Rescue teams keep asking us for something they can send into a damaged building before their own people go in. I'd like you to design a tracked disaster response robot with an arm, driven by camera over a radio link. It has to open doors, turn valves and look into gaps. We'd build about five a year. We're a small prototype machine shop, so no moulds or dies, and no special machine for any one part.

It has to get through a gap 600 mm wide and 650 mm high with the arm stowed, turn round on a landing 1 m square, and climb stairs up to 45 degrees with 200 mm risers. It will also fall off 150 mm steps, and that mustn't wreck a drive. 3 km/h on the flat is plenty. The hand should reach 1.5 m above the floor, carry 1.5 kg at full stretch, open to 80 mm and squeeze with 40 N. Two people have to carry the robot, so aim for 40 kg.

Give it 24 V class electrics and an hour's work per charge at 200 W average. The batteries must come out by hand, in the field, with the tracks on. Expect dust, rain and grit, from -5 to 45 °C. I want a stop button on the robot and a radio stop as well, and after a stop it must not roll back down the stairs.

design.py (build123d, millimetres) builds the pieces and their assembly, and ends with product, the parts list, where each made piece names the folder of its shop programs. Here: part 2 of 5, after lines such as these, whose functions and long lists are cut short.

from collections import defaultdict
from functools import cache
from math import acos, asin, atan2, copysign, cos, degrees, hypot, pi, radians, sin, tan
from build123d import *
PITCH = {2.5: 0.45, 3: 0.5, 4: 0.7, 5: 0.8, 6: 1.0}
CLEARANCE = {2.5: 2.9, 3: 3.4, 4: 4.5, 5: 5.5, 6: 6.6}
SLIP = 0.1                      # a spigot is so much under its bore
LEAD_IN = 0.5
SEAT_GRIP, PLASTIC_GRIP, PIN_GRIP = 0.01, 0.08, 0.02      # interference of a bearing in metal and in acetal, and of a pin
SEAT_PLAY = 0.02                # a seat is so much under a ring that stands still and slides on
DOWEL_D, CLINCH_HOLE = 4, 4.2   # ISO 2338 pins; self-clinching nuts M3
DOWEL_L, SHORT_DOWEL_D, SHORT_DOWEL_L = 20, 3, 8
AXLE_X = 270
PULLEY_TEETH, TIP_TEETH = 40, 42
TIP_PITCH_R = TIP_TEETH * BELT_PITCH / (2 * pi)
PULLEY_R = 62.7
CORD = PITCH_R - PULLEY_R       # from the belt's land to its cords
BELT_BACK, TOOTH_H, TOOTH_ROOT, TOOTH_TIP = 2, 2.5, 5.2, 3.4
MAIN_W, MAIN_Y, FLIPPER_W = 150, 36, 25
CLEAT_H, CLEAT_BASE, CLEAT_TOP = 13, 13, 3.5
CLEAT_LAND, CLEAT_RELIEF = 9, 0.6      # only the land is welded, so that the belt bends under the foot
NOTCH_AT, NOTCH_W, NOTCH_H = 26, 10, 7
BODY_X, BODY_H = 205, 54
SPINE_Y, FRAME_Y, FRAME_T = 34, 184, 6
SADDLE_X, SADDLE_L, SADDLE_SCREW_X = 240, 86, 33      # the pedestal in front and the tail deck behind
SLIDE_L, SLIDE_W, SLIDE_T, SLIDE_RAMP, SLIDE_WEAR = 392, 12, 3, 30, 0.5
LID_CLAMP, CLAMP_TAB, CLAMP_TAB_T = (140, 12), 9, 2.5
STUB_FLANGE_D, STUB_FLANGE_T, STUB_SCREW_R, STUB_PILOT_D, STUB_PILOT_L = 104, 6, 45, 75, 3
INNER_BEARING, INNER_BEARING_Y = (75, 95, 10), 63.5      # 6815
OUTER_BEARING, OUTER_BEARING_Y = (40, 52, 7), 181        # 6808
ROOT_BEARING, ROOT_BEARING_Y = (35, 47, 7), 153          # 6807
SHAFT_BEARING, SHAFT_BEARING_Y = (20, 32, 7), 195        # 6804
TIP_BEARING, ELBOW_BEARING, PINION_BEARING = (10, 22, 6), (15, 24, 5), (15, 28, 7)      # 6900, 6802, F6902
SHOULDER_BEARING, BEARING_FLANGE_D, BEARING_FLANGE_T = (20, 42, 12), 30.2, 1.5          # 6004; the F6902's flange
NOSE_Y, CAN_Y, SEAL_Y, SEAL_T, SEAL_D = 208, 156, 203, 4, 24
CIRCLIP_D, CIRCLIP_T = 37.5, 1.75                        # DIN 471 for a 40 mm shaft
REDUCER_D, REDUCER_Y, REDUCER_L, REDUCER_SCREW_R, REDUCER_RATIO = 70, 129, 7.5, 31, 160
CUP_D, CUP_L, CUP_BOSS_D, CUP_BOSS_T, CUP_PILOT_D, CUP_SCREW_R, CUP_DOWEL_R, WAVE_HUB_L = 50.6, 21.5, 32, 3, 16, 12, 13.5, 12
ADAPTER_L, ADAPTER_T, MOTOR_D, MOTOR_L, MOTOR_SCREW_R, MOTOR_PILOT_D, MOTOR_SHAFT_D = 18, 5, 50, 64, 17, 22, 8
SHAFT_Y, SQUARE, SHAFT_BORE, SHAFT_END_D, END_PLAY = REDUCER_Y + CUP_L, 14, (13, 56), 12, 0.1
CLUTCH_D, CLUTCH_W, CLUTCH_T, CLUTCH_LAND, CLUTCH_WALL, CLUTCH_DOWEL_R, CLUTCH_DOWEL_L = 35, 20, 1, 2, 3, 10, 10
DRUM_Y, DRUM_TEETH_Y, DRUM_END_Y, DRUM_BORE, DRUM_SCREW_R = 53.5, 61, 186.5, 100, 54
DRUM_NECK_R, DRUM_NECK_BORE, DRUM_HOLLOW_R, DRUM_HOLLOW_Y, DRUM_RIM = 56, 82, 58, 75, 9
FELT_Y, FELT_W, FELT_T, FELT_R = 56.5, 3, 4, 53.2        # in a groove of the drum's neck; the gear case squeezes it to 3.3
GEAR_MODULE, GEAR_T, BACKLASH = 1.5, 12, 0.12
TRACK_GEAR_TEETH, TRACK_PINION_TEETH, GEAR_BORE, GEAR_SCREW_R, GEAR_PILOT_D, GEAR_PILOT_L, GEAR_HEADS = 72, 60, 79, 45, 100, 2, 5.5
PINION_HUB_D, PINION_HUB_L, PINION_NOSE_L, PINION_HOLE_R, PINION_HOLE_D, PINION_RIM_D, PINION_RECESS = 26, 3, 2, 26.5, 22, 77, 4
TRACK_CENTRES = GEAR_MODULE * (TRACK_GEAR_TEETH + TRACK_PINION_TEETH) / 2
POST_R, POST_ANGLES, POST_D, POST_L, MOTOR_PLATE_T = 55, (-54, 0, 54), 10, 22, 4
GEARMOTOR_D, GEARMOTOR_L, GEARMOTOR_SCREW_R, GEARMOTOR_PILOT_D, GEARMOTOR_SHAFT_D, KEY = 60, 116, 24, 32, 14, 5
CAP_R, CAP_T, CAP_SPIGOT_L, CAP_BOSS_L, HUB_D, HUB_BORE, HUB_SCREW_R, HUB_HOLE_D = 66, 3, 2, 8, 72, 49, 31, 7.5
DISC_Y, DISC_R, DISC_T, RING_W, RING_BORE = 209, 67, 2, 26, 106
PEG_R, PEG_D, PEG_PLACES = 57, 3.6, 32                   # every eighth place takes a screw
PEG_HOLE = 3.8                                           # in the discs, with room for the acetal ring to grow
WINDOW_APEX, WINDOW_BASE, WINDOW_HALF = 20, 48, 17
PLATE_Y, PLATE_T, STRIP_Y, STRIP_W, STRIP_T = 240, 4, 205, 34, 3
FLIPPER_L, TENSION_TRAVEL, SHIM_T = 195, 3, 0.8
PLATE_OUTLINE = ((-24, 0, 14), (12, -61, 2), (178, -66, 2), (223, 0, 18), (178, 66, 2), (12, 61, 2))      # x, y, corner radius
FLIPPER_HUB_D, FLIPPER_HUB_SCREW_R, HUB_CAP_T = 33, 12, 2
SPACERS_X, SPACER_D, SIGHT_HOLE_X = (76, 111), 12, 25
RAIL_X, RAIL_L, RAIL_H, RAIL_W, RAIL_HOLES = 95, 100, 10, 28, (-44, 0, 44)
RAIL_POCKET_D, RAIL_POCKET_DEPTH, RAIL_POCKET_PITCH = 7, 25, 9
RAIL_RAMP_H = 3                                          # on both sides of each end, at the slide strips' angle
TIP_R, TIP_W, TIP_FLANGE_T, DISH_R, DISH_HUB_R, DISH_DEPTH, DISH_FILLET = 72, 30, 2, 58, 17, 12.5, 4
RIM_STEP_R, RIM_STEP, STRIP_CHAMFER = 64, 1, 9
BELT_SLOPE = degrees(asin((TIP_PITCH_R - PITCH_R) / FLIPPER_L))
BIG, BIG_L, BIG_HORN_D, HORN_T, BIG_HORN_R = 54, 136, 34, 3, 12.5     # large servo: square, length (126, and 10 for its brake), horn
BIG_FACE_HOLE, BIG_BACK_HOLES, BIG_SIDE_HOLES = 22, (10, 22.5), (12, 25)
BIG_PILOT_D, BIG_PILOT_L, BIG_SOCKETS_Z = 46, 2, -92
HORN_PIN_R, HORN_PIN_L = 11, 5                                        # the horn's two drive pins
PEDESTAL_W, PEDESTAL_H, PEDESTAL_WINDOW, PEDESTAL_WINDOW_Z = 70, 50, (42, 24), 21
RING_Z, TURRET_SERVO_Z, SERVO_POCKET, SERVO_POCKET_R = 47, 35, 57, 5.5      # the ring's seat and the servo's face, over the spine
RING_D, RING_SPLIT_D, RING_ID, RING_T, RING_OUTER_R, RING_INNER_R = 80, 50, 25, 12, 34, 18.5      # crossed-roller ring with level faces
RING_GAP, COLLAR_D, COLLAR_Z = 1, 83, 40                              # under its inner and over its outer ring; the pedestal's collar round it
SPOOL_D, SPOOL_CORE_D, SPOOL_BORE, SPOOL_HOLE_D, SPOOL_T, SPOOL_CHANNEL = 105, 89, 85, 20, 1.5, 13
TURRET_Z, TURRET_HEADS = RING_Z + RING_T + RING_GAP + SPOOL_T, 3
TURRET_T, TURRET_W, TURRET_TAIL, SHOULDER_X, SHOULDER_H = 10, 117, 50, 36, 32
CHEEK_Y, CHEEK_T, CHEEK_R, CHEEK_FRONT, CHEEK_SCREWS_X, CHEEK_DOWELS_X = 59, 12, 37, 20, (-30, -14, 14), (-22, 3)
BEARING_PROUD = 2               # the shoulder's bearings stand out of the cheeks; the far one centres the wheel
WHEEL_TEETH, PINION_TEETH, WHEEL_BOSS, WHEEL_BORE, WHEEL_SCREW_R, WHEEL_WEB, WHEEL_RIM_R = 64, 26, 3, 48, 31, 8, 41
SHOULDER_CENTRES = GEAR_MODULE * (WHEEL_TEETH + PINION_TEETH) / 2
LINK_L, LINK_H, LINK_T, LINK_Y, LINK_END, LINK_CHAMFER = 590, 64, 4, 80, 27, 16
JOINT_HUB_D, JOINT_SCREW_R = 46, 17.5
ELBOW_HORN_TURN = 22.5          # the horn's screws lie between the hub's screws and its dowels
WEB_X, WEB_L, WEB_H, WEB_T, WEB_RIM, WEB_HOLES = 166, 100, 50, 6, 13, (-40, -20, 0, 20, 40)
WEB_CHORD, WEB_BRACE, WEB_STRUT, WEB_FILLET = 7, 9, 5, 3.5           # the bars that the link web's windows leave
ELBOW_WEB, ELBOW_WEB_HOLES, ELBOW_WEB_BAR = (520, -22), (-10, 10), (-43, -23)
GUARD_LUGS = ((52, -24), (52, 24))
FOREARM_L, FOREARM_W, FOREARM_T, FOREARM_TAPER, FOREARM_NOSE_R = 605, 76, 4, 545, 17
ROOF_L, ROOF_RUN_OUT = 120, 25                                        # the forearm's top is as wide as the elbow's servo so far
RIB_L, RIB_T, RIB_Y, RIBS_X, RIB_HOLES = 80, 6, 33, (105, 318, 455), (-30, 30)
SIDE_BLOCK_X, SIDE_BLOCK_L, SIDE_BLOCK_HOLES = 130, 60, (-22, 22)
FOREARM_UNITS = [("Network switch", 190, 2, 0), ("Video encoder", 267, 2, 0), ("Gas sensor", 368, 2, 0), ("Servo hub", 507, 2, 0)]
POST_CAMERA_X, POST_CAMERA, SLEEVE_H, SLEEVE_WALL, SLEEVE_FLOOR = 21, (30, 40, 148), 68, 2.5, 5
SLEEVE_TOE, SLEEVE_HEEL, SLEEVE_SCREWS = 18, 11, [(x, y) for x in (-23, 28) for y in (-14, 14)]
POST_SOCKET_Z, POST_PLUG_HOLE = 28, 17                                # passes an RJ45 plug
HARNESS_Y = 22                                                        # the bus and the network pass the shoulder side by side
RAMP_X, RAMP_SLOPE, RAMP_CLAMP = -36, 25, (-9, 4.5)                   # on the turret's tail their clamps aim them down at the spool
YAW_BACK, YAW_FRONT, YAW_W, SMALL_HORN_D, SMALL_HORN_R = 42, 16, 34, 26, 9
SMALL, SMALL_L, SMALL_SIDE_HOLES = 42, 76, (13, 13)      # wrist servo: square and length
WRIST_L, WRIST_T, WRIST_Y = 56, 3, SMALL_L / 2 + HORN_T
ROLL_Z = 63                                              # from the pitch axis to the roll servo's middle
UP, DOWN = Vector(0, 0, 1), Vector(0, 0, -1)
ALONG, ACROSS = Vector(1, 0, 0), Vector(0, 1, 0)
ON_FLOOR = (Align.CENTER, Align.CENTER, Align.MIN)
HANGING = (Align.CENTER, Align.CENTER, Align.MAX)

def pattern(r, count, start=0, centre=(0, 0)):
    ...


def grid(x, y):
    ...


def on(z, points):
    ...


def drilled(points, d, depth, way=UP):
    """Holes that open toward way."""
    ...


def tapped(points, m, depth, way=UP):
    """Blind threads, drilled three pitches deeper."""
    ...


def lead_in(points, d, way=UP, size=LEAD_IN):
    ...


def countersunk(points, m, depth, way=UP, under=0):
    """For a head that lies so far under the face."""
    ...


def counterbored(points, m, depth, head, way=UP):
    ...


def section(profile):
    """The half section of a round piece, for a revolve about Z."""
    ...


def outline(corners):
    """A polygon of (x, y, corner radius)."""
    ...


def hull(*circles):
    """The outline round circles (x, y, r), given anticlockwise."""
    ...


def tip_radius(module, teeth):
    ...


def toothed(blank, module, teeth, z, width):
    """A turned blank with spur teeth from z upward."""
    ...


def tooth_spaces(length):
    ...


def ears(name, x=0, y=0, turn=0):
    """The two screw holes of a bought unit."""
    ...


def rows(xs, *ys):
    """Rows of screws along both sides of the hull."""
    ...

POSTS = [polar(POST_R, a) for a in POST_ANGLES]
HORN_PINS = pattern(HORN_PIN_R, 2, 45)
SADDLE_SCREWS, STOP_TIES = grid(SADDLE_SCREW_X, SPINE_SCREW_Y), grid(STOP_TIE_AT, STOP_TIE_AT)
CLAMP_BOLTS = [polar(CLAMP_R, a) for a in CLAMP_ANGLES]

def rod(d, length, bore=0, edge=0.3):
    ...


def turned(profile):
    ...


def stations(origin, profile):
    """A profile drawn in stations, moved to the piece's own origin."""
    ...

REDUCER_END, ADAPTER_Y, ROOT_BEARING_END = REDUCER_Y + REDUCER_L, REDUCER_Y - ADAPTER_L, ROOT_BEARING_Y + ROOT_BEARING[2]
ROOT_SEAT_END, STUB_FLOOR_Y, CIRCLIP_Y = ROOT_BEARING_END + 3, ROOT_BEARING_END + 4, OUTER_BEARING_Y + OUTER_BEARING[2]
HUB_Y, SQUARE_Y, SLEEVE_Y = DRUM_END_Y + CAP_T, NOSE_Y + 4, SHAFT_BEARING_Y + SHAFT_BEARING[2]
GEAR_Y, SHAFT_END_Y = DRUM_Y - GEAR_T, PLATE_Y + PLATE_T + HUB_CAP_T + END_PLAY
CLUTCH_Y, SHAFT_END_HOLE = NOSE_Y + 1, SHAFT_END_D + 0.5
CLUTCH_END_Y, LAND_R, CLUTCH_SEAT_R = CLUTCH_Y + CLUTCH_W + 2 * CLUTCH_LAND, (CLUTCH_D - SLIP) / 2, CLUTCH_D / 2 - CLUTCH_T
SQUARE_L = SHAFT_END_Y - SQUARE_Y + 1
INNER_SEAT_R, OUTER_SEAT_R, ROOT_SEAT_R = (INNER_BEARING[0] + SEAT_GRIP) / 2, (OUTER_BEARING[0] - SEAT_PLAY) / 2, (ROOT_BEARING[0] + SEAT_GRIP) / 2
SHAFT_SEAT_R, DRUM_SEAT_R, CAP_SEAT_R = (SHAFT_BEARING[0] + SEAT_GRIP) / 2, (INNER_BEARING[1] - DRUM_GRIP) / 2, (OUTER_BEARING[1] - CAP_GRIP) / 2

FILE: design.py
STUB = stations(SPINE_Y, [
    (REDUCER_D / 2 + 0.25, SPINE_Y - STUB_PILOT_L, LEAD_IN), ((STUB_PILOT_D - SLIP) / 2, SPINE_Y - STUB_PILOT_L, LEAD_IN), ((STUB_PILOT_D - SLIP) / 2, SPINE_Y),
    (STUB_FLANGE_D / 2, SPINE_Y, 0.3), (STUB_FLANGE_D / 2, SPINE_Y + STUB_FLANGE_T, 0.3), (38.75, SPINE_Y + STUB_FLANGE_T), (38.75, INNER_BEARING_Y),
    (INNER_SEAT_R, INNER_BEARING_Y), (INNER_SEAT_R, INNER_BEARING_Y + 11), (37.25, INNER_BEARING_Y + 12), (37.25, CAN_Y, 1), (27.5, CAN_Y), (27.5, STUB_FLOOR_Y + 5, 2),
    (21.5, STUB_FLOOR_Y + 5), (21.5, OUTER_BEARING_Y), (OUTER_SEAT_R, OUTER_BEARING_Y), (OUTER_SEAT_R, CIRCLIP_Y), (CIRCLIP_D / 2, CIRCLIP_Y),
    (CIRCLIP_D / 2, CIRCLIP_Y + CIRCLIP_T + 0.1), (OUTER_SEAT_R, CIRCLIP_Y + CIRCLIP_T + 0.1), (OUTER_SEAT_R, NOSE_Y, LEAD_IN),
    ((SHAFT_BEARING[1] - SEAT_GRIP) / 2, NOSE_Y, LEAD_IN), ((SHAFT_BEARING[1] - SEAT_GRIP) / 2, SHAFT_BEARING_Y), (14, SHAFT_BEARING_Y), (14, STUB_FLOOR_Y),
    (21.5, STUB_FLOOR_Y), (21.5, ROOT_BEARING_END), ((ROOT_BEARING[1] + SEAT_PLAY) / 2, ROOT_BEARING_END), ((ROOT_BEARING[1] + SEAT_PLAY) / 2, SHAFT_Y, LEAD_IN),
    (27.5, SHAFT_Y), (27.5, REDUCER_END), (REDUCER_D / 2, REDUCER_END), (REDUCER_D / 2, ADAPTER_Y), (REDUCER_D / 2 + 0.25, ADAPTER_Y - 1)])
DRUM = stations(DRUM_Y, [
    (DRUM_NECK_BORE / 2, DRUM_Y + GEAR_PILOT_L), (GEAR_PILOT_D / 2, DRUM_Y + GEAR_PILOT_L), (GEAR_PILOT_D / 2, DRUM_Y, LEAD_IN), (DRUM_NECK_R, DRUM_Y, LEAD_IN),
    (DRUM_NECK_R, FELT_Y), (FELT_R, FELT_Y), (FELT_R, FELT_Y + FELT_W), (DRUM_NECK_R, FELT_Y + FELT_W), (DRUM_NECK_R, DRUM_TEETH_Y),
    (PULLEY_R, DRUM_TEETH_Y, 1), (PULLEY_R, DRUM_END_Y, 1), (DRUM_BORE / 2, DRUM_END_Y, LEAD_IN), (DRUM_BORE / 2, DRUM_END_Y - DRUM_RIM),
    (DRUM_HOLLOW_R, DRUM_END_Y - DRUM_RIM), (DRUM_HOLLOW_R, DRUM_HOLLOW_Y), (DRUM_BORE / 2, DRUM_HOLLOW_Y), (DRUM_SEAT_R, DRUM_HOLLOW_Y, 1),
    (DRUM_SEAT_R, INNER_BEARING_Y), (DRUM_NECK_BORE / 2, INNER_BEARING_Y)])
DRUM_CAP = stations(DRUM_END_Y, [
    (HUB_BORE / 2, DRUM_END_Y - CAP_BOSS_L), (HUB_D / 2, DRUM_END_Y - CAP_BOSS_L, LEAD_IN), (HUB_D / 2, DRUM_END_Y - CAP_SPIGOT_L),
    ((DRUM_BORE - SLIP) / 2, DRUM_END_Y - CAP_SPIGOT_L, LEAD_IN), ((DRUM_BORE - SLIP) / 2, DRUM_END_Y), (CAP_R, DRUM_END_Y, 1),
    (CAP_R, HUB_Y, LEAD_IN), (CAP_SEAT_R, HUB_Y, LEAD_IN), (CAP_SEAT_R, OUTER_BEARING_Y), (HUB_BORE / 2, OUTER_BEARING_Y)])
HUB_PILOT_R = (OUTER_BEARING[1] - SLIP) / 2
ROOT_RING = [(RING_BORE / 2, 0), (PULLEY_R, 0), (PULLEY_R, RING_W), (RING_BORE / 2, RING_W)]
ROOT_HUB = stations(HUB_Y, [
    (HUB_BORE / 2, CIRCLIP_Y), (HUB_PILOT_R, CIRCLIP_Y, 0.3), (HUB_PILOT_R, HUB_Y), (HUB_D / 2, HUB_Y, LEAD_IN), (HUB_D / 2, DISC_Y, LEAD_IN),
    (HUB_PILOT_R - SLIP, DISC_Y), (HUB_PILOT_R - SLIP, DISC_Y + DISC_T - 0.2, 0.3), (HUB_BORE / 2, DISC_Y + DISC_T - 0.2)])
FLIPPER_SHAFT = stations(SHAFT_Y, [
    (0, SHAFT_Y - 2.5), ((CUP_PILOT_D - SEAT_PLAY) / 2, SHAFT_Y - 2.5, LEAD_IN), ((CUP_PILOT_D - SEAT_PLAY) / 2, SHAFT_Y), (19, SHAFT_Y, LEAD_IN), (19, ROOT_BEARING_Y),
    (ROOT_SEAT_R, ROOT_BEARING_Y), (ROOT_SEAT_R, ROOT_SEAT_END, 1), (11, ROOT_SEAT_END), (11, SHAFT_BEARING_Y),
    (SHAFT_SEAT_R, SHAFT_BEARING_Y), (SHAFT_SEAT_R, NOSE_Y + 1), (9.75, NOSE_Y + 2), (9.75, CLUTCH_END_Y - 0.5, 1.5),
    (SHAFT_END_D / 2, CLUTCH_END_Y - 0.5), (SHAFT_END_D / 2, SHAFT_END_Y, LEAD_IN), (0, SHAFT_END_Y)])
MOTOR_ADAPTER = [((MOTOR_PILOT_D + SEAT_PLAY) / 2, 0, 0.3), ((REDUCER_D - SEAT_PLAY) / 2, 0, LEAD_IN), ((REDUCER_D - SEAT_PLAY) / 2, ADAPTER_L, LEAD_IN),
                 (27, ADAPTER_L, LEAD_IN), (27, ADAPTER_T), ((MOTOR_PILOT_D + SEAT_PLAY) / 2, ADAPTER_T)]
TRACK_GEAR = [(GEAR_BORE / 2, 0, 0.3), (tip_radius(GEAR_MODULE, TRACK_GEAR_TEETH), 0), (tip_radius(GEAR_MODULE, TRACK_GEAR_TEETH), GEAR_T), ((GEAR_PILOT_D - SLIP) / 2, GEAR_T),
              ((GEAR_PILOT_D - SLIP) / 2, GEAR_T + GEAR_PILOT_L, LEAD_IN), (GEAR_BORE / 2, GEAR_T + GEAR_PILOT_L, 0.3)]
TRACK_PINION = [(GEARMOTOR_SHAFT_D / 2, -PINION_HUB_L, LEAD_IN), (PINION_HUB_D / 2, -PINION_HUB_L, LEAD_IN), (PINION_HUB_D / 2, 0), (tip_radius(GEAR_MODULE, TRACK_PINION_TEETH), 0),
                (tip_radius(GEAR_MODULE, TRACK_PINION_TEETH), GEAR_T), (PINION_HUB_D / 2, GEAR_T), (PINION_HUB_D / 2, GEAR_T + PINION_NOSE_L, LEAD_IN), (GEARMOTOR_SHAFT_D / 2, GEAR_T + PINION_NOSE_L, LEAD_IN)]
TREAD_R = TIP_PITCH_R - CORD - TOOTH_H
TIP_SEAT_R = (TIP_BEARING[1] - PLASTIC_GRIP) / 2
TIP_WHEEL = [(TIP_SEAT_R, 0, LEAD_IN), (TIP_R, 0, 0.8), (TIP_R, TIP_FLANGE_T), (TREAD_R, TIP_FLANGE_T), (TREAD_R, TIP_W - TIP_FLANGE_T), (TIP_R, TIP_W - TIP_FLANGE_T), (TIP_R, TIP_W, 0.8),
             (TIP_SEAT_R, TIP_W, LEAD_IN), (TIP_SEAT_R, TIP_W - TIP_BEARING[2]), (9, TIP_W - TIP_BEARING[2]), (9, TIP_BEARING[2]), (TIP_SEAT_R, TIP_BEARING[2])]
SPACER_L = PLATE_Y - STRIP_Y - STRIP_T
TIP_AXLE = [(0, 0), (6.5, 0), (6.5, 1), ((TIP_BEARING[0] - SEAT_PLAY) / 2, 1), ((TIP_BEARING[0] - SEAT_PLAY) / 2, SPACER_L, LEAD_IN), (0, SPACER_L)]
FLIPPER_SPACER, MOTOR_POST = rod(SPACER_D, SPACER_L), rod(POST_D, POST_L, CLEARANCE[5])
FLIPPER_HUB = stations(SQUARE_Y, [
    (SHAFT_SEAT_R + SEAT_PLAY, SLEEVE_Y, 0.3), (SEAL_D / 2, SLEEVE_Y, LEAD_IN), (SEAL_D / 2, CLUTCH_Y), (LAND_R, CLUTCH_Y, 0.3), (LAND_R, CLUTCH_Y + CLUTCH_LAND),
    (CLUTCH_SEAT_R, CLUTCH_Y + CLUTCH_LAND), (CLUTCH_SEAT_R, CLUTCH_END_Y, 0.3), (0, CLUTCH_END_Y), (0, SQUARE_Y), (SHAFT_SEAT_R + SEAT_PLAY, SQUARE_Y)])
CLUTCH_CUP = stations(CLUTCH_Y, [
    (CLUTCH_D / 2, CLUTCH_Y, LEAD_IN), (CLUTCH_D / 2 + CLUTCH_WALL, CLUTCH_Y, LEAD_IN), (CLUTCH_D / 2 + CLUTCH_WALL, CLUTCH_END_Y + CLUTCH_WALL, LEAD_IN),
    (FLIPPER_HUB_D / 2, CLUTCH_END_Y + CLUTCH_WALL), (FLIPPER_HUB_D / 2, PLATE_Y, LEAD_IN), (SHAFT_END_HOLE / 2, PLATE_Y), (SHAFT_END_HOLE / 2, CLUTCH_END_Y),
    (CLUTCH_SEAT_R + SLIP / 2, CLUTCH_END_Y), (CLUTCH_SEAT_R + SLIP / 2, CLUTCH_END_Y - CLUTCH_LAND, 0.3), (CLUTCH_D / 2, CLUTCH_END_Y - CLUTCH_LAND)])
CLUTCH_SCREWS, CLUTCH_DOWELS = pattern(FLIPPER_HUB_SCREW_R, 4), pattern(CLUTCH_DOWEL_R, 4, 45)
REDUCER_SCREWS, CUP_SCREWS, CUP_DOWELS = pattern(REDUCER_SCREW_R, 12), pattern(CUP_SCREW_R, 8), pattern(CUP_DOWEL_R, 2, 22.5)
GEAR_SCREWS, GEAR_DOWELS = pattern(GEAR_SCREW_R, 6), pattern(GEAR_SCREW_R, 2, 30)
RING_SCREWS = pattern(PEG_R, 4, 180 / PULLEY_TEETH)
PEGS = [p for k, p in enumerate(pattern(PEG_R, PEG_PLACES, 180 / PULLEY_TEETH)) if k % 8]
RAIL_PLACES = [Rot(0, 0, hand * BELT_SLOPE) * Pos(RAIL_X, hand * (PULLEY_R - TOOTH_H - 0.3 - RAIL_H / 2)) for hand in (-1, 1)]
RAIL_SCREWS = [((place * Pos(x, 0)).position.X, (place * Pos(x, 0)).position.Y) for place in RAIL_PLACES for x in RAIL_HOLES]


def square_hole(side, z, depth):
    with Locations((0, 0, z)):
        Box(side, side, depth, align=ON_FLOOR, mode=Mode.SUBTRACT)


def square_section(side):
    """A shaft's square; its corners clear the broached hole's."""
    return outline([(i * (side - SLIP / 2) / 2, j * (side - SLIP / 2) / 2, side / 7) for i, j in ((1, 1), (-1, 1), (-1, -1), (1, -1))])


def square_end(side, z, length):
    """Four flats on a shaft, from z upward."""
    with BuildSketch(Plane.XY.offset(z)) as waste:
        Rectangle(2 * side, 2 * side)
        add(square_section(side), mode=Mode.SUBTRACT)
    extrude(waste.sketch, length, mode=Mode.SUBTRACT)


@cache
def make_stub():
    """Hollow axle: the drum runs on its outside, and one bore centres the flipper's circular spline and its motor."""
    with BuildPart() as part:
        revolve(section(STUB), Axis.Z)
        countersunk(on(STUB_FLANGE_T, pattern(STUB_SCREW_R, 6)), 4, STUB_FLANGE_T)
        drilled(on(0, CLAMP_BOLTS), CLEARANCE[5], STUB_FLANGE_T, DOWN)
        drilled(on(CAN_Y - SPINE_Y, REDUCER_SCREWS), CLEARANCE[3], CAN_Y - REDUCER_END)
    return part.part


@cache
def make_drum():
    """Main pulley, from toothed bar; its teeth run from its neck to its outer end."""
    length, flange = DRUM_END_Y - DRUM_Y, INNER_BEARING_Y - DRUM_Y - GEAR_PILOT_L
    with BuildPart() as part:
        revolve(section(DRUM), Axis.Z)
        tooth_spaces(length)
        drilled(on(length, pattern(DRUM_SCREW_R, 6, 4.5)), 4, DRUM_RIM)
        drilled(on(GEAR_PILOT_L, GEAR_SCREWS), 4, flange, DOWN)
        drilled(on(GEAR_PILOT_L, GEAR_DOWELS), DOWEL_D - PIN_GRIP, flange, DOWN)
    return part.part


@cache
def make_drum_cap():
    with BuildPart() as part:
        revolve(section(DRUM_CAP), Axis.Z)
        drilled(on(CAP_T, pattern(DRUM_SCREW_R, 6, 4.5)), CLEARANCE[4], CAP_T)
        drilled(on(CAP_T, pattern(HUB_SCREW_R, 6)), 4, CAP_T + CAP_BOSS_L)
    return part.part


@cache
def make_root_hub():
    """Clamps the outer bearing, and carries the flipper's root pulley."""
    with BuildPart() as part:
        revolve(section(ROOT_HUB), Axis.Z)
        drilled(on(DISC_Y - HUB_Y, pattern(HUB_SCREW_R, 6)), CLEARANCE[4], DISC_Y - HUB_Y)
        drilled(on(DISC_Y - HUB_Y, pattern(HUB_SCREW_R, 6, 20) + pattern(HUB_SCREW_R, 6, -20)), HUB_HOLE_D, DISC_Y - HUB_Y)
    return part.part


@cache
def make_root_ring():
    """Toothed ring between the two discs; its pegs show in their rims."""
    with BuildPart() as part:
        revolve(section(ROOT_RING), Axis.Z)
        tooth_spaces(RING_W)
        with Locations(*on(-DISC_T, PEGS)):
            Cylinder((PEG_D - SLIP) / 2, RING_W + 2 * DISC_T, align=ON_FLOOR)
        tapped(on(RING_W, RING_SCREWS), 2.5, 7.5)
        tapped(on(0, RING_SCREWS), 2.5, 7.5, DOWN)
    return part.part


def root_disc(bore, hub):
    """With four windows, which end at a hub of that diameter."""
    with BuildSketch() as plan:
        Circle(DISC_R)
        with PolarLocations(0, 4):
            add(outline([(WINDOW_APEX - 1, 0, 1.5), (WINDOW_BASE, -WINDOW_HALF - 1, 1.5), (WINDOW_BASE, WINDOW_HALF + 1, 1.5)]), mode=Mode.SUBTRACT)
        Circle(hub / 2)
        Circle(bore / 2, mode=Mode.SUBTRACT)
    return plan.sketch


@cache
def make_inner_disc():
    with BuildPart() as part:
        extrude(root_disc(OUTER_BEARING[1], HUB_D), DISC_T)
        drilled(on(DISC_T, pattern(HUB_SCREW_R, 6)), CLEARANCE[4], DISC_T)
        drilled(on(DISC_T, PEGS), PEG_HOLE, DISC_T)
        countersunk(on(0, RING_SCREWS), 2.5, DISC_T, DOWN)
    return part.part


@cache
def make_outer_disc():
    with BuildPart() as part:
        extrude(root_disc(FLIPPER_HUB_D + 2, 2 * WINDOW_APEX), DISC_T)
        drilled(on(DISC_T, PEGS), PEG_HOLE, DISC_T)
        countersunk(on(DISC_T, RING_SCREWS), 2.5, DISC_T)
    return part.part


@cache
def make_track_gear():
    with BuildPart() as part:
        toothed(TRACK_GEAR, GEAR_MODULE, TRACK_GEAR_TEETH, 0, GEAR_T)
        counterbored(on(0, GEAR_SCREWS), 4, GEAR_T + GEAR_PILOT_L, GEAR_HEADS, DOWN)
        drilled(on(0, GEAR_DOWELS), DOWEL_D, GEAR_T + GEAR_PILOT_L, DOWN)
    return part.part


KEYWAY_TO = GEARMOTOR_SHAFT_D / 2 + 2.3      # DIN 6885 for a 14 mm shaft


@cache
def make_track_pinion():
    with BuildPart() as part:
        toothed(TRACK_PINION, GEAR_MODULE, TRACK_PINION_TEETH, 0, GEAR_T)
        with Locations((0, 0, GEAR_T + PINION_NOSE_L)):
            Box(KEYWAY_TO, KEY, PINION_HUB_L + GEAR_T + PINION_NOSE_L, align=(Align.MIN, Align.CENTER, Align.MAX), mode=Mode.SUBTRACT)
        with Locations((0, 0, 0), (0, 0, GEAR_T - PINION_RECESS)):
            add(make_ring(PINION_RIM_D, PINION_HUB_D, PINION_RECESS), mode=Mode.SUBTRACT)
        drilled(on(GEAR_T, pattern(PINION_HOLE_R, 6, 30)), PINION_HOLE_D, GEAR_T)
    return part.part


@cache
def make_motor_plate():
    with BuildPart() as part:
        extrude(outline([(-33, -53, 1), (38, -53, 6), (65, 0, 8), (38, 53, 6), (-33, 53, 1)]), MOTOR_PLATE_T)
        drilled([(0, 0, MOTOR_PLATE_T)], GEARMOTOR_PILOT_D + 0.2, MOTOR_PLATE_T)
        countersunk(on(0, pattern(GEARMOTOR_SCREW_R, 4, 45)), 5, MOTOR_PLATE_T, DOWN)
        drilled(on(MOTOR_PLATE_T, POSTS), CLEARANCE[5], MOTOR_PLATE_T)
    return part.part


@cache
def make_motor_post():
    return turned(MOTOR_POST)


CASE_BORE_R = tip_radius(GEAR_MODULE, TRACK_GEAR_TEETH) + 1


@cache
def make_gear_case():
    """Shuts the greased track gears in: a back round the stub's flange, a cover over the pinion, and a collar in which the drum's felt runs. Bedded in sealant."""
    pinion, wall, back = tip_radius(GEAR_MODULE, TRACK_PINION_TEETH) + 1, 2.4, STUB_FLANGE_T - 1
    lugs, height, play = [(TRACK_CENTRES + x, y) for x, y in POSTS], DRUM_TEETH_Y - SPINE_Y - 0.8, 0.3
    with BuildPart() as part:
        with BuildSketch():
            with Locations((TRACK_CENTRES, 0)):
                Circle(pinion + wall)
            with Locations((AXLE_X - BODY_X + 1.5, 0)):
                Rectangle(wall, 2 * BODY_H - 1)
            with Locations(*lugs):
                Circle(POST_D / 2 + 3.5)
        extrude(amount=POST_L)
        Cylinder(CASE_BORE_R + wall, height, align=ON_FLOOR)
        drilled([(0, 0, back)], 2 * CASE_BORE_R, DRUM_TEETH_Y, DOWN)
        lead_in([(0, 0, height)], 2 * CASE_BORE_R, size=0.8)
        drilled([(0, 0, back)], STUB_FLANGE_D + play, back)
        drilled([(TRACK_CENTRES, 0, 0)], 2 * pinion, DRUM_Y - SPINE_Y + 0.7, DOWN)
        drilled([(TRACK_CENTRES, 0, POST_L)], PINION_HUB_D + 2, POST_L)
        drilled(on(POST_L, lugs), POST_D + 0.4, POST_L)
        with GridLocations(0, 2 * BODY_H + 9.5, 1, 2):
            Box(2 * CASE_BORE_R, 10, MAIN_Y - SPINE_Y, align=ON_FLOOR, mode=Mode.SUBTRACT)
    return part.part


@cache
def make_motor_adapter():
    """Its rim fits the stub's bore, its own bore the motor's pilot; the circular spline's screws end in it."""
    with BuildPart() as part:
        revolve(section(MOTOR_ADAPTER), Axis.Z)
        countersunk(on(ADAPTER_T, pattern(MOTOR_SCREW_R, 3)), 4, ADAPTER_T)
        tapped(on(ADAPTER_L, REDUCER_SCREWS), 3, 9)
    return part.part


@cache
def make_flipper_shaft():
    """Two spring pins (ISO 8752) back the flexspline's screws; they give to the scatter of its holes."""
    with BuildPart() as part:
        revolve(section(FLIPPER_SHAFT), Axis.Z)
        square_end(SQUARE, SHAFT_END_Y - SHAFT_Y - SQUARE_L, SQUARE_L)
        tapped(on(0, CUP_SCREWS), 5, 8.5, DOWN)
        drilled(on(0, CUP_DOWELS), SHORT_DOWEL_D - PIN_GRIP, SHORT_DOWEL_L - CUP_BOSS_T + 1.5, DOWN)
        tapped([(0, 0, SHAFT_END_Y - SHAFT_Y)], 6, 12)
        drilled([(0, 0, FLIPPER_SHAFT[0][1])], *SHAFT_BORE, DOWN)
    return part.part


@cache
def make_flipper_hub():
    """Inner half of the slip clutch: the ring slides on up to its land, which with one in the cup centres the two halves. Its sleeve runs in the seal."""
    with BuildPart() as part:
        revolve(section(FLIPPER_HUB), Axis.Z)
        square_hole(SQUARE, 0, CLUTCH_END_Y - SQUARE_Y)
    return part.part


@cache
def make_clutch_cup():
    """Outer half of the slip clutch, dowelled to the flipper's plate. After a slip the flipper is lowered to level ground, and its zero is set again."""
    with BuildPart() as part:
        revolve(section(CLUTCH_CUP), Axis.Z)
        drilled(on(PLATE_Y - CLUTCH_Y, CLUTCH_SCREWS), 4, PLATE_Y - CLUTCH_END_Y)
        drilled(on(PLATE_Y - CLUTCH_Y, CLUTCH_DOWELS), DOWEL_D - PIN_GRIP, PLATE_Y - CLUTCH_END_Y)
    return part.part


@cache
def make_hub_cap():
    with BuildPart() as part:
        with BuildSketch():
            Circle(FLIPPER_HUB_SCREW_R)
            with Locations(*CLUTCH_SCREWS):
                Circle(4.5)
        extrude(amount=HUB_CAP_T)
        drilled(on(HUB_CAP_T, CLUTCH_SCREWS), CLEARANCE[4], HUB_CAP_T)
        drilled([(0, 0, HUB_CAP_T)], SHAFT_END_HOLE, HUB_CAP_T)
    return part.part


def tension_slot(thickness):
    """Under the head of the tip axle's screw; the belt's tension is set here."""
    with BuildSketch() as slot:
        with Locations((FLIPPER_L, 0)):
            SlotCenterToCenter(TENSION_TRAVEL, CLEARANCE[5])
    extrude(slot.sketch, thickness, mode=Mode.SUBTRACT)


@cache
def make_flipper_plate():
    """The clutch drives it by four dowels."""
    with BuildPart() as part:
        extrude(outline(PLATE_OUTLINE), PLATE_T)
        drilled([(0, 0, PLATE_T)], SHAFT_END_HOLE, PLATE_T)
        drilled(on(PLATE_T, CLUTCH_DOWELS), DOWEL_D, PLATE_T)
        drilled(on(PLATE_T, CLUTCH_SCREWS + [(x, 0) for x in SPACERS_X]), CLEARANCE[4], PLATE_T)
        drilled([(SIGHT_HOLE_X, 0, PLATE_T)], 8, PLATE_T)
        tension_slot(PLATE_T)
        drilled(on(PLATE_T, RAIL_SCREWS), CLEARANCE[3], PLATE_T)
    return part.part

@cache
def make_flipper_strip():
    w, tip = STRIP_W / 2, FLIPPER_L + STRIP_W / 2
    side = [(tip, w - STRIP_CHAMFER, 2), (tip - STRIP_CHAMFER, w, 2), (SPACERS_X[0] - w, w, w - 1)]
    with BuildPart() as part:
        extrude(outline(side + [(x, -y, r) for x, y, r in side[::-1]]), STRIP_T)
        drilled([(x, 0, STRIP_T) for x in SPACERS_X], CLEARANCE[4], STRIP_T)
        tension_slot(STRIP_T)
    return part.part


@cache
def make_flipper_rail():
    """Carries the belt's run on a stair's edge. Its ramps lead the teeth on and clear disc and wheel. The plate closes its pockets."""
    run, nose = RAIL_L / 2 - RAIL_RAMP_H / tan(radians(SLIDE_RAMP)), RAIL_H / 2 - RAIL_RAMP_H
    end = [(run, -RAIL_H / 2), (RAIL_L / 2, -nose), (RAIL_L / 2, nose), (run, RAIL_H / 2)]
    with BuildPart() as part:
        extrude(outline([(side * x, side * y, 0) for side in (1, -1) for x, y in end]), RAIL_W)
        drilled([(x, 0, RAIL_W) for x in RAIL_HOLES], 3 - PITCH[3], RAIL_W)
        drilled([(x, 0, RAIL_W) for x in RAIL_HOLES], 3, 13)
        pockets = [(side * (RAIL_HOLES[-1] / 2 + (k - 1.5) * RAIL_POCKET_PITCH), 0, RAIL_W) for side in (-1, 1) for k in range(4)]
        drilled(pockets, RAIL_POCKET_D, RAIL_POCKET_DEPTH)
    return part.part


def pillar(profile, m, depth):
    """A turned pin with a thread in each end."""
    with BuildPart() as part:
        revolve(section(profile), Axis.Z)
        tapped([(0, 0, max(p[1] for p in profile))], m, depth)
        tapped([(0, 0, 0)], m, depth, DOWN)
    return part.part


@cache
def make_flipper_spacer():
    return pillar(FLIPPER_SPACER, 4, 9)


@cache
def make_tip_axle():
    return pillar(TIP_AXLE, 5, 9)


@cache
def make_tip_wheel():
    with BuildPart() as dish:
        with BuildSketch():
            Circle(DISH_R)
            Circle(DISH_HUB_R, mode=Mode.SUBTRACT)
        extrude(amount=DISH_DEPTH)
        fillet(dish.edges().group_by(Axis.Z)[-1], DISH_FILLET)
        add(make_ring(2 * RIM_STEP_R, DISH_R, RIM_STEP))
    with BuildPart() as part:
        revolve(section(TIP_WHEEL), Axis.Z)
        add(dish.part, mode=Mode.SUBTRACT)
        add(mirror(dish.part, Plane.XY.offset(TIP_W / 2), mode=Mode.PRIVATE), mode=Mode.SUBTRACT)
    return part.part


CLEAT_SIDE = [(CLEAT_LAND / 2, 0), (CLEAT_BASE / 2, CLEAT_RELIEF), (CLEAT_TOP / 2, CLEAT_H)]
CLEAT_SECTION = CLEAT_SIDE + [(-x, z) for x, z in CLEAT_SIDE[::-1]]


def cleat(width, notches=()):
    """Cut from a weld-on profile of the belt's own polyurethane."""
    with BuildPart() as part:
        extrude(Plane.XZ * outline(on(0, CLEAT_SECTION)), width / 2, both=True)
        for y in notches:
            with Locations((0, y, CLEAT_H)):
                Box(CLEAT_BASE, NOTCH_W, NOTCH_H, align=HANGING, mode=Mode.SUBTRACT)
    return part.part


@cache
def make_main_cleat():
    return cleat(MAIN_W, (-NOTCH_AT, NOTCH_AT))


@cache
def make_flipper_cleat():
    return cleat(FLIPPER_W)


# ================================================================ turret, shoulder and elbow
COUPLING_H, COUPLING_SPIGOT = RING_Z - TURRET_SERVO_Z - HORN_T, 2
COUPLING = [(6, 0), (BIG_PILOT_D / 2 - 0.5, 0, LEAD_IN), (BIG_PILOT_D / 2 - 0.5, COUPLING_H, LEAD_IN), ((RING_ID - SEAT_PLAY) / 2, COUPLING_H),
            ((RING_ID - SEAT_PLAY) / 2, COUPLING_H + COUPLING_SPIGOT, LEAD_IN), (6, COUPLING_H + COUPLING_SPIGOT)]
SPOOL_SPIGOT_R, SPOOL_BOSS_R, SPOOL_FLOOR = (RING_ID - SLIP) / 2, (RING_SPLIT_D - RING_GAP) / 2, RING_GAP - SPOOL_CHANNEL
SPOOL_RIM = [(SPOOL_BORE / 2, SPOOL_FLOOR - SPOOL_T, LEAD_IN), (SPOOL_D / 2, SPOOL_FLOOR - SPOOL_T, LEAD_IN), (SPOOL_D / 2, SPOOL_FLOOR, LEAD_IN), (SPOOL_CORE_D / 2, SPOOL_FLOOR),
             (SPOOL_CORE_D / 2, RING_GAP), (SPOOL_D / 2, RING_GAP, LEAD_IN), (SPOOL_D / 2, RING_GAP + SPOOL_T, LEAD_IN),
             (SPOOL_HOLE_D / 2, RING_GAP + SPOOL_T), (SPOOL_HOLE_D / 2, -COUPLING_SPIGOT)]
CABLE_SPOOL = SPOOL_RIM + [(SPOOL_SPIGOT_R, -COUPLING_SPIGOT), (SPOOL_SPIGOT_R, 0), (SPOOL_BOSS_R, 0), (SPOOL_BOSS_R, RING_GAP), (SPOOL_BORE / 2, RING_GAP)]
TURRET_SCREWS, RAMP = pattern(RING_INNER_R, 4, 45), Pos(RAMP_X, 0, TURRET_T) * Rot(0, -RAMP_SLOPE, 0)
CHEEK_SCREWS, CHEEK_DOWELS = ([(SHOULDER_X + x, side * (CHEEK_Y - CHEEK_T / 2)) for x in xs for side in (-1, 1)] for xs in (CHEEK_SCREWS_X, CHEEK_DOWELS_X))
CLAMP_SCREWS_Y = (CLAMP_TAB - HARNESS_Y, HARNESS_Y - CLAMP_TAB)
YOKE_Y, SHAFT_HALF = CHEEK_Y + BEARING_PROUD, LINK_Y - 0.5
SHOULDER_BEARING_Y, SHOULDER_SEAT_R, SHOULDER_HUB_L = YOKE_Y - SHOULDER_BEARING[2], (SHOULDER_BEARING[0] - SEAT_PLAY) / 2, LINK_Y - YOKE_Y
SHOULDER_SHAFT = [(0, -SHAFT_HALF), (SHOULDER_SEAT_R, -SHAFT_HALF, 1), (SHOULDER_SEAT_R, -SHOULDER_BEARING_Y), (12, -SHOULDER_BEARING_Y, 0.3),
                  (12, SHOULDER_BEARING_Y, 0.3), (SHOULDER_SEAT_R, SHOULDER_BEARING_Y), (SHOULDER_SEAT_R, SHAFT_HALF, 1), (0, SHAFT_HALF)]
SHOULDER_HUB = [(0, 0), (13, 0), (13, 1), (JOINT_HUB_D / 2, 1, LEAD_IN), (JOINT_HUB_D / 2, SHOULDER_HUB_L, LEAD_IN), (0, SHOULDER_HUB_L)]
WHEEL_PILOT_R, WHEEL_TIP_R = (SHOULDER_BEARING[1] + SEAT_PLAY) / 2, tip_radius(GEAR_MODULE, WHEEL_TEETH)
SHOULDER_WHEEL = [(WHEEL_PILOT_R, 0, 0.3), (CHEEK_R, 0, 0.3), (CHEEK_R, WHEEL_BOSS, 0.8), (WHEEL_TIP_R, WHEEL_BOSS), (WHEEL_TIP_R, WHEEL_BOSS + GEAR_T), (WHEEL_RIM_R, WHEEL_BOSS + GEAR_T, LEAD_IN),
                  (WHEEL_RIM_R, WHEEL_WEB, 2), (WHEEL_BORE / 2, WHEEL_WEB, LEAD_IN), (WHEEL_BORE / 2, BEARING_PROUD, 0.8), (WHEEL_PILOT_R, BEARING_PROUD)]
PINION_Y = BIG_L + HORN_T - LINK_Y
PINION_TEETH_Y, PINION_BEARING_Y = CHEEK_Y + WHEEL_BOSS, LINK_Y - BEARING_FLANGE_T
JOURNAL_R, WHEEL_DOWELS = (PINION_BEARING[0] - SEAT_PLAY) / 2, pattern(WHEEL_SCREW_R, 2)
SHOULDER_PINION = stations(PINION_Y, [
    (0, PINION_Y), (BIG_HORN_D / 2 - 0.5, PINION_Y, 0.3), (BIG_HORN_D / 2 - 0.5, PINION_TEETH_Y, 0.8), (tip_radius(GEAR_MODULE, PINION_TEETH), PINION_TEETH_Y),
    (tip_radius(GEAR_MODULE, PINION_TEETH), PINION_TEETH_Y + GEAR_T), (8.3, PINION_TEETH_Y + GEAR_T, 0.6), (8.3, PINION_BEARING_Y), (JOURNAL_R, PINION_BEARING_Y),
    (JOURNAL_R, PINION_BEARING_Y + PINION_BEARING[2], LEAD_IN), (0, PINION_BEARING_Y + PINION_BEARING[2])])
ELBOW_HUB_T = LINK_Y - BIG_L / 2 - HORN_T
ELBOW_HUB = rod(JOINT_HUB_D, ELBOW_HUB_T, 10, LEAD_IN)
ELBOW_PIN = [(0, 0), (30, 0, 0.3), (30, 4, 0.3), (8.75, 4), (8.75, 5), ((ELBOW_BEARING[0] - SEAT_PLAY) / 2, 5), ((ELBOW_BEARING[0] - SEAT_PLAY) / 2, 10.5, LEAD_IN), (0, 10.5)]
HOUSING_T = LINK_Y - BIG_L / 2 - 5
ELBOW_SEAT_R = (ELBOW_BEARING[1] - SEAT_GRIP) / 2
ELBOW_HOUSING = [(ELBOW_SEAT_R, 0, LEAD_IN), (JOINT_HUB_D / 2, 0, LEAD_IN), (JOINT_HUB_D / 2, HOUSING_T, LEAD_IN), (10.5, HOUSING_T), (10.5, ELBOW_BEARING[2]), (ELBOW_SEAT_R, ELBOW_BEARING[2])]
JOINT_SCREWS, ELBOW_DOWELS = pattern(JOINT_SCREW_R, 4), pattern(JOINT_SCREW_R, 4, 45)
ELBOW_HORN_SCREWS, ELBOW_PINS = pattern(BIG_HORN_R, 4, ELBOW_HORN_TURN), pattern(HORN_PIN_R, 2, ELBOW_HORN_TURN + 45)
WEB_ROW, WEB_CLAMP_X = (WEB_H - WEB_T) / 2, (WEB_CHORD - WEB_L) / 2
WEB_SCREWS = rows([WEB_X + dx for dx in WEB_HOLES], WEB_ROW) + [(ELBOW_WEB[0] + dx, ELBOW_WEB[1]) for dx in ELBOW_WEB_HOLES]
SERVO_SCREWS = [(SHOULDER_CENTRES + x, y) for x, y in grid(*BIG_BACK_HOLES)]
RIB_SCREWS = [(x + dx, RIB_Y) for x in RIBS_X for dx in RIB_HOLES] + [(SIDE_BLOCK_X + dx, -RIB_Y) for dx in SIDE_BLOCK_HOLES]
SLEEVE_HOLES = [(POST_CAMERA_X + x, y) for x, y in SLEEVE_SCREWS]


@cache
def make_pedestal():
    """The ring's recess and the bore for the servo's pilot are cut in one clamping."""
    with BuildPart() as part:
        with BuildSketch():
            RectangleRounded(SADDLE_L, PEDESTAL_W, 3)
            Circle(BIG_PILOT_D / 2, mode=Mode.SUBTRACT)
        extrude(amount=PEDESTAL_H)
        with Locations((0, 0, COLLAR_Z)):      # its screws' heads lie under the cable spool
            add(make_ring(2 * SADDLE_L, COLLAR_D, PEDESTAL_H - COLLAR_Z), mode=Mode.SUBTRACT)
        with BuildSketch():
            RectangleRounded(SERVO_POCKET, SERVO_POCKET, SERVO_POCKET_R)
        extrude(amount=TURRET_SERVO_Z, mode=Mode.SUBTRACT)
        with BuildSketch(Plane.XZ):
            with Locations((0, PEDESTAL_WINDOW_Z)):
                RectangleRounded(*PEDESTAL_WINDOW, 8)
        extrude(amount=PEDESTAL_W / 2, both=True, mode=Mode.SUBTRACT)
        drilled([(0, 0, PEDESTAL_H)], RING_D + SEAT_PLAY, PEDESTAL_H - RING_Z)
        lead_in([(0, 0, PEDESTAL_H)], RING_D + SEAT_PLAY)
        drilled([(0, 0, RING_Z)], RING_SPLIT_D + 2 * RING_GAP, RING_GAP)
        drilled(on(COLLAR_Z, SADDLE_SCREWS), CLEARANCE[4], COLLAR_Z)
        counterbored(on(RING_Z, grid(BIG_FACE_HOLE, BIG_FACE_HOLE)), 3, RING_Z - TURRET_SERVO_Z, 4)
        tapped(on(RING_Z, pattern(RING_OUTER_R, 6)), 4, 8.7)
    return part.part


@cache
def make_turret_coupling():
    """Its spigot enters the ring's bore; its foot is faced to the height measured from the horn to the ring."""
    with BuildPart() as part:
        revolve(section(COUPLING), Axis.Z)
        counterbored(on(COUPLING_H + COUPLING_SPIGOT, pattern(BIG_HORN_R, 4)), 4, COUPLING_H + COUPLING_SPIGOT, COUPLING_SPIGOT + 4.5)
        drilled(on(COUPLING_H + COUPLING_SPIGOT, HORN_PINS), DOWEL_D, COUPLING_H + COUPLING_SPIGOT)
        drilled(on(COUPLING_H, TURRET_SCREWS), 5, COUPLING_H)
    return part.part


@cache
def make_cable_spool():
    """Its boss stands on the inner ring and lifts the turret's plate off the outer one. The arm's two cables wind side by side into its channel."""
    with BuildPart() as part:
        revolve(section(CABLE_SPOOL), Axis.Z)
        drilled(on(0, TURRET_SCREWS), CLEARANCE[5], RING_GAP + SPOOL_T, DOWN)
    return part.part


@cache
def make_turret_plate():
    side = [(SHOULDER_X + CHEEK_FRONT, TURRET_W / 2, 3), (SHOULDER_X - CHEEK_R - 2, TURRET_W / 2, 4), (-TURRET_TAIL, HARNESS_Y, 6)]
    with BuildPart() as part:
        extrude(outline(side + [(x, -y, r) for x, y, r in side[::-1]]), TURRET_T)
        counterbored(on(TURRET_T, TURRET_SCREWS), 5, TURRET_T, TURRET_HEADS)
        countersunk(on(0, CHEEK_SCREWS), 4, TURRET_T, DOWN)
        drilled(on(TURRET_T, CHEEK_DOWELS), SHORT_DOWEL_D - PIN_GRIP, TURRET_T)
        split(bisect_by=Plane(RAMP), keep=Keep.BOTTOM)
        drilled([(RAMP * Pos(*at)).position for at in rows(RAMP_CLAMP[:1], RAMP_CLAMP[1] + CLAMP_TAB)], 3, TURRET_T, Plane(RAMP).z_dir)
    return part.part


def cheek(far):
    """Half of the shoulder's yoke: its foot and the bearing's seat in its outer face are milled in one clamping. The far one carries the fixed wheel."""
    mouth, way, seat = [(0, 0, 0 if far else CHEEK_T)], DOWN if far else UP, SHOULDER_BEARING[1] - PIN_GRIP
    with BuildPart() as part:
        with BuildSketch():
            Circle(CHEEK_R)
            Rectangle(CHEEK_R, SHOULDER_H, align=Align.MAX)
            with Locations((0, -SHOULDER_H)):
                Rectangle(2 * CHEEK_R, CHEEK_R, align=(Align.CENTER, Align.MAX), mode=Mode.SUBTRACT)
        extrude(amount=CHEEK_T)
        drilled(mouth, 37, CHEEK_T, way)
        drilled(mouth, seat, SHOULDER_BEARING[2] - BEARING_PROUD, way)
        lead_in(mouth, seat, way)
        tapped([(x, -SHOULDER_H, CHEEK_T / 2) for x in CHEEK_SCREWS_X], 4, 11.2, -ACROSS)
        drilled([(x, -SHOULDER_H, CHEEK_T / 2) for x in CHEEK_DOWELS_X], SHORT_DOWEL_D, SHORT_DOWEL_L / 2 + 1.5, -ACROSS)
        if far:
            drilled(on(CHEEK_T, pattern(WHEEL_SCREW_R, 4, 45)), 4, CHEEK_T)
            drilled(on(CHEEK_T, WHEEL_DOWELS), DOWEL_D - PIN_GRIP, CHEEK_T)
    return part.part


@cache
def make_near_cheek():
    return cheek(False)


@cache
def make_far_cheek():
    return cheek(True)


@cache
def make_shoulder_shaft():
    with BuildPart() as part:
        revolve(section(SHOULDER_SHAFT), Axis.Z)
        for z in (-SHAFT_HALF, YOKE_Y):
            square_end(SQUARE, z, SHAFT_HALF - YOKE_Y)
    return part.part


@cache
def make_shoulder_hub():
    with BuildPart() as part:
        revolve(section(SHOULDER_HUB), Axis.Z)
        square_hole(SQUARE, 0, SHOULDER_HUB_L)
        tapped(on(SHOULDER_HUB_L, JOINT_SCREWS), 4, 10)
    return part.part


@cache
def make_shoulder_wheel():
    with BuildPart() as part:
        toothed(SHOULDER_WHEEL, GEAR_MODULE, WHEEL_TEETH, WHEEL_BOSS, GEAR_T)
        drilled(on(WHEEL_WEB, pattern(WHEEL_SCREW_R, 4, 45)), CLEARANCE[4], WHEEL_WEB)
        drilled(on(WHEEL_WEB, WHEEL_DOWELS), DOWEL_D, WHEEL_WEB)
    return part.part


@cache
def make_shoulder_pinion():
    top = PINION_TEETH_Y + GEAR_T - PINION_Y
    with BuildPart() as part:
        toothed(SHOULDER_PINION, GEAR_MODULE, PINION_TEETH, top - GEAR_T, GEAR_T)
        drilled(on(top, pattern(BIG_HORN_R, 4)), CLEARANCE[4], top)
        drilled(on(top, HORN_PINS), DOWEL_D, top)
    return part.part


@cache
def make_gear_guard():
    """Black hoop round the shoulder's gears, on the far link plate."""
    wheel, pinion, wall = tip_radius(GEAR_MODULE, WHEEL_TEETH) + 1.2, tip_radius(GEAR_MODULE, PINION_TEETH) + 1.2, 2.4
    with BuildPart() as part:
        with BuildSketch():
            add(hull((0, 0, wheel + wall), (SHOULDER_CENTRES, 0, pinion + wall)))
            Circle(wheel, mode=Mode.SUBTRACT)
            with Locations((SHOULDER_CENTRES, 0)):
                Circle(pinion, mode=Mode.SUBTRACT)
        extrude(amount=LINK_Y - PINION_TEETH_Y)
        drilled(on(LINK_Y - PINION_TEETH_Y, GUARD_LUGS), 2.3, 10)
    return part.part


def link_plate(face, far):
    """A side of the upper link; its countersinks are in the face at that z."""
    h, way = LINK_H / 2, UP if face else DOWN
    end = [(-LINK_END + LINK_CHAMFER, h, 8), (-LINK_END, h - LINK_CHAMFER, 8), (-LINK_END, LINK_CHAMFER - h, 8), (-LINK_END + LINK_CHAMFER, -h, 8)]
    with BuildPart() as part:
        extrude(outline(end + [(LINK_L - x, -y, r) for x, y, r in end]), LINK_T)
        for x in (0, LINK_L):
            countersunk(on(face, pattern(JOINT_SCREW_R, 4, 0, (x, 0))), 4, LINK_T, way)
            drilled([(x + u, v, LINK_T) for u, v in ELBOW_DOWELS], SHORT_DOWEL_D if x == LINK_L and not far else 3.2, LINK_T)
        countersunk(on(face, WEB_SCREWS), 3, LINK_T, way)
        drilled([(x, -y, LINK_T) for x, y in WEB_SCREWS[-2:]], 3.2, LINK_T)
        if far:
            drilled([(SHOULDER_CENTRES, 0, LINK_T)], PINION_BEARING[1] - SEAT_GRIP, LINK_T)
            drilled(on(LINK_T, GUARD_LUGS), CLEARANCE[3], LINK_T)
        else:
            countersunk(on(face, SERVO_SCREWS), 4, LINK_T, way)
    return part.part


@cache
def make_near_link_plate():
    return link_plate(0, False)


@cache
def make_far_link_plate():
    return link_plate(LINK_T, True)


def web_windows(wide):
    """Three-cornered windows: they leave one diagonal in a wide wall of the link's web, and a V in a narrow one."""
    if wide:
        u, v = WEB_L / 2 - WEB_CHORD, LINK_Y - WEB_RIM
        du, dv = (WEB_BRACE / 2 * hypot(u, v) / side for side in (v, u))
        corners = [((s * u, s * v), (s * (du - u), s * v), (s * u, s * (dv - v))) for s in (-1, 1)]
    else:
        u, v = LINK_Y - WEB_STRUT, WEB_H / 2 - WEB_T
        du, dv = (WEB_STRUT / 2 * hypot(u, 2 * v) / side for side in (2 * v, u))
        corners = [((s * u, -v), (s * du, -v), (s * u, v - dv)) for s in (-1, 1)] + [((u - du, v), (du - u, v), (0, dv - v))]
    return [outline(on(WEB_FILLET, window)) for window in corners]


@cache
def make_link_web():
    """A length of rectangular tube 100 x 50 x 6 across the upper link: it keeps the two plates from turning against each other, and so the link from twisting."""
    with BuildPart() as part:
        Box(WEB_L, 2 * LINK_Y, WEB_H)
        Box(WEB_L - 2 * WEB_T, 2 * LINK_Y, WEB_H - 2 * WEB_T, mode=Mode.SUBTRACT)
        for plane, wide in ((Plane.XY, True), (Plane.YZ, False)):
            for window in web_windows(wide):
                extrude(plane * window, WEB_L / 2, both=True, mode=Mode.SUBTRACT)
        for side in (-1, 1):
            tapped([(x, side * LINK_Y, z) for x, z in rows(WEB_HOLES, WEB_ROW)], 3, 8, ACROSS * side)
        drilled([(WEB_CLAMP_X, y, WEB_H / 2) for y in CLAMP_SCREWS_Y], 3, WEB_T)
    return part.part


@cache
def make_elbow_web():
    """Forked, so that the forearm folds into it."""
    (back, front), tip = ELBOW_WEB_BAR, ELBOW_WEB_HOLES[1] + 6
    side = [(front, FOREARM_W / 2 + 2, 6), (tip, LINK_Y - WEB_RIM, 3), (tip, LINK_Y, 1), (back, LINK_Y, 1)]
    with BuildPart() as part:
        extrude(outline(side + [(x, -y, r) for x, y, r in side[::-1]]), WEB_T)
        for hand in (-1, 1):
            tapped([(x, hand * LINK_Y, WEB_T / 2) for x in ELBOW_WEB_HOLES], 3, 8, ACROSS * hand)
    return part.part


@cache
def make_elbow_hub():
    """Four dowels pass the elbow's torque to the near link plate."""
    with BuildPart() as part:
        revolve(section(ELBOW_HUB), Axis.Z)
        counterbored(on(ELBOW_HUB_T, ELBOW_HORN_SCREWS), 4, ELBOW_HUB_T, 4.5)
        drilled(on(ELBOW_HUB_T, ELBOW_DOWELS), SHORT_DOWEL_D - PIN_GRIP, ELBOW_HUB_T)
        drilled(on(ELBOW_HUB_T, JOINT_SCREWS), 4, ELBOW_HUB_T)
        drilled(on(ELBOW_HUB_T, ELBOW_PINS), DOWEL_D, ELBOW_HUB_T)
    return part.part


@cache
def make_elbow_pin():
    with BuildPart() as part:
        revolve(section(ELBOW_PIN), Axis.Z)
        countersunk(on(4, grid(*BIG_BACK_HOLES)), 4, 4)
    return part.part


@cache
def make_elbow_housing():
    with BuildPart() as part:
        revolve(section(ELBOW_HOUSING), Axis.Z)
        drilled(on(HOUSING_T, JOINT_SCREWS), 4, HOUSING_T)
    return part.part


def forearm_plate(top):
    w, face, way = FOREARM_W / 2, FOREARM_T * top, UP if top else DOWN
    with BuildPart() as part:
        extrude(hull((3 - BIG / 2, 3 - w, 3), (FOREARM_TAPER, 20 - w, 20), (FOREARM_L, 0, FOREARM_NOSE_R), (FOREARM_TAPER, w - 20, 20), (3 - BIG / 2, w - 3, 3)), FOREARM_T)
        if top:
            roof = [(ROOF_L + ROOF_RUN_OUT, w, 0), (ROOF_L, BIG_L / 2, 20), (-BIG / 2, BIG_L / 2, 3)]
            extrude(outline(roof + [(x, -y, r) for x, y, r in roof[::-1]]), FOREARM_T)
        countersunk(on(face, grid(*BIG_SIDE_HOLES)), 4, FOREARM_T, way)
        countersunk(on(face, RIB_SCREWS + pattern(SMALL_HORN_R, 4, 45, (FOREARM_L, 0))), 3, FOREARM_T, way)
        if top:
            drilled(on(FOREARM_T, SLEEVE_HOLES), 3, FOREARM_T)
        else:
            drilled(on(FOREARM_T, [p for unit in FOREARM_UNITS for p in ears(*unit)]), 3, FOREARM_T)
    return part.part


@cache
def make_forearm_top():
    return forearm_plate(True)


@cache
def make_forearm_bottom():
    return forearm_plate(False)


@cache
def make_forearm_rib():
    with BuildPart() as part:
        with BuildSketch():
            RectangleRounded(RIB_L, BIG, 1)
            RectangleRounded(RIB_L - 36, BIG - 20, 8, mode=Mode.SUBTRACT)
        extrude(amount=RIB_T)
        for side in (-1, 1):
            tapped([(x, side * BIG / 2, RIB_T / 2) for x in RIB_HOLES], 3, 9, ACROSS * side)
    return part.part


@cache
def make_forearm_block():
    """Closes the forearm's open side by the elbow."""
    with BuildPart() as part:
        with BuildSketch():
            RectangleRounded(SIDE_BLOCK_L, BIG, 1)
        extrude(amount=RIB_T)
        for side in (-1, 1):
            tapped([(x, side * BIG / 2, RIB_T / 2) for x in SIDE_BLOCK_HOLES], 3, 9, ACROSS * side)
    return part.part


@cache
def make_camera_sleeve():
    length, width = POST_CAMERA[0] + 0.6, POST_CAMERA[1] + 0.6
    with BuildPart() as part:
        with BuildSketch():
            with Locations(((SLEEVE_TOE - SLEEVE_HEEL) / 2, 0)):
                RectangleRounded(length + 2 * SLEEVE_WALL + SLEEVE_TOE + SLEEVE_HEEL, width + 2 * SLEEVE_WALL, 4)
        extrude(amount=SLEEVE_FLOOR)
        with BuildSketch():
            RectangleRounded(length + 2 * SLEEVE_WALL, width + 2 * SLEEVE_WALL, 4)
        extrude(amount=SLEEVE_H)
        with BuildSketch(Plane.XY.offset(SLEEVE_FLOOR)):
            RectangleRounded(length, width, 2)
        extrude(amount=SLEEVE_H, mode=Mode.SUBTRACT)
        with BuildSketch(Plane.XZ):
            with Locations((length / 2 + SLEEVE_WALL, SLEEVE_FLOOR)):
                Rectangle(SLEEVE_TOE, SLEEVE_TOE, align=(Align.MIN, Align.MIN))
                with Locations((SLEEVE_TOE, SLEEVE_TOE)):
                    Circle(SLEEVE_TOE - 0.8, mode=Mode.SUBTRACT)
        extrude(amount=9, both=True)
        countersunk([(0, 0, 0)], 6, SLEEVE_FLOOR, DOWN)
        drilled(on(SLEEVE_FLOOR, SLEEVE_SCREWS), CLEARANCE[3], SLEEVE_FLOOR)
        drilled([(length / 2 + SLEEVE_WALL, 0, SLEEVE_FLOOR + POST_SOCKET_Z)], POST_PLUG_HOLE, SLEEVE_WALL + 1, ALONG)
    return part.part


# ================================================================ wrist and gripper
YAW_BLOCK_T = WRIST_Y - YAW_W / 2
PITCH_FACE_HOLES = grid(*SMALL_SIDE_HOLES)
HEAD_SCREWS = PITCH_FACE_HOLES + [(y, ROLL_Z + z) for y, z in PITCH_FACE_HOLES]
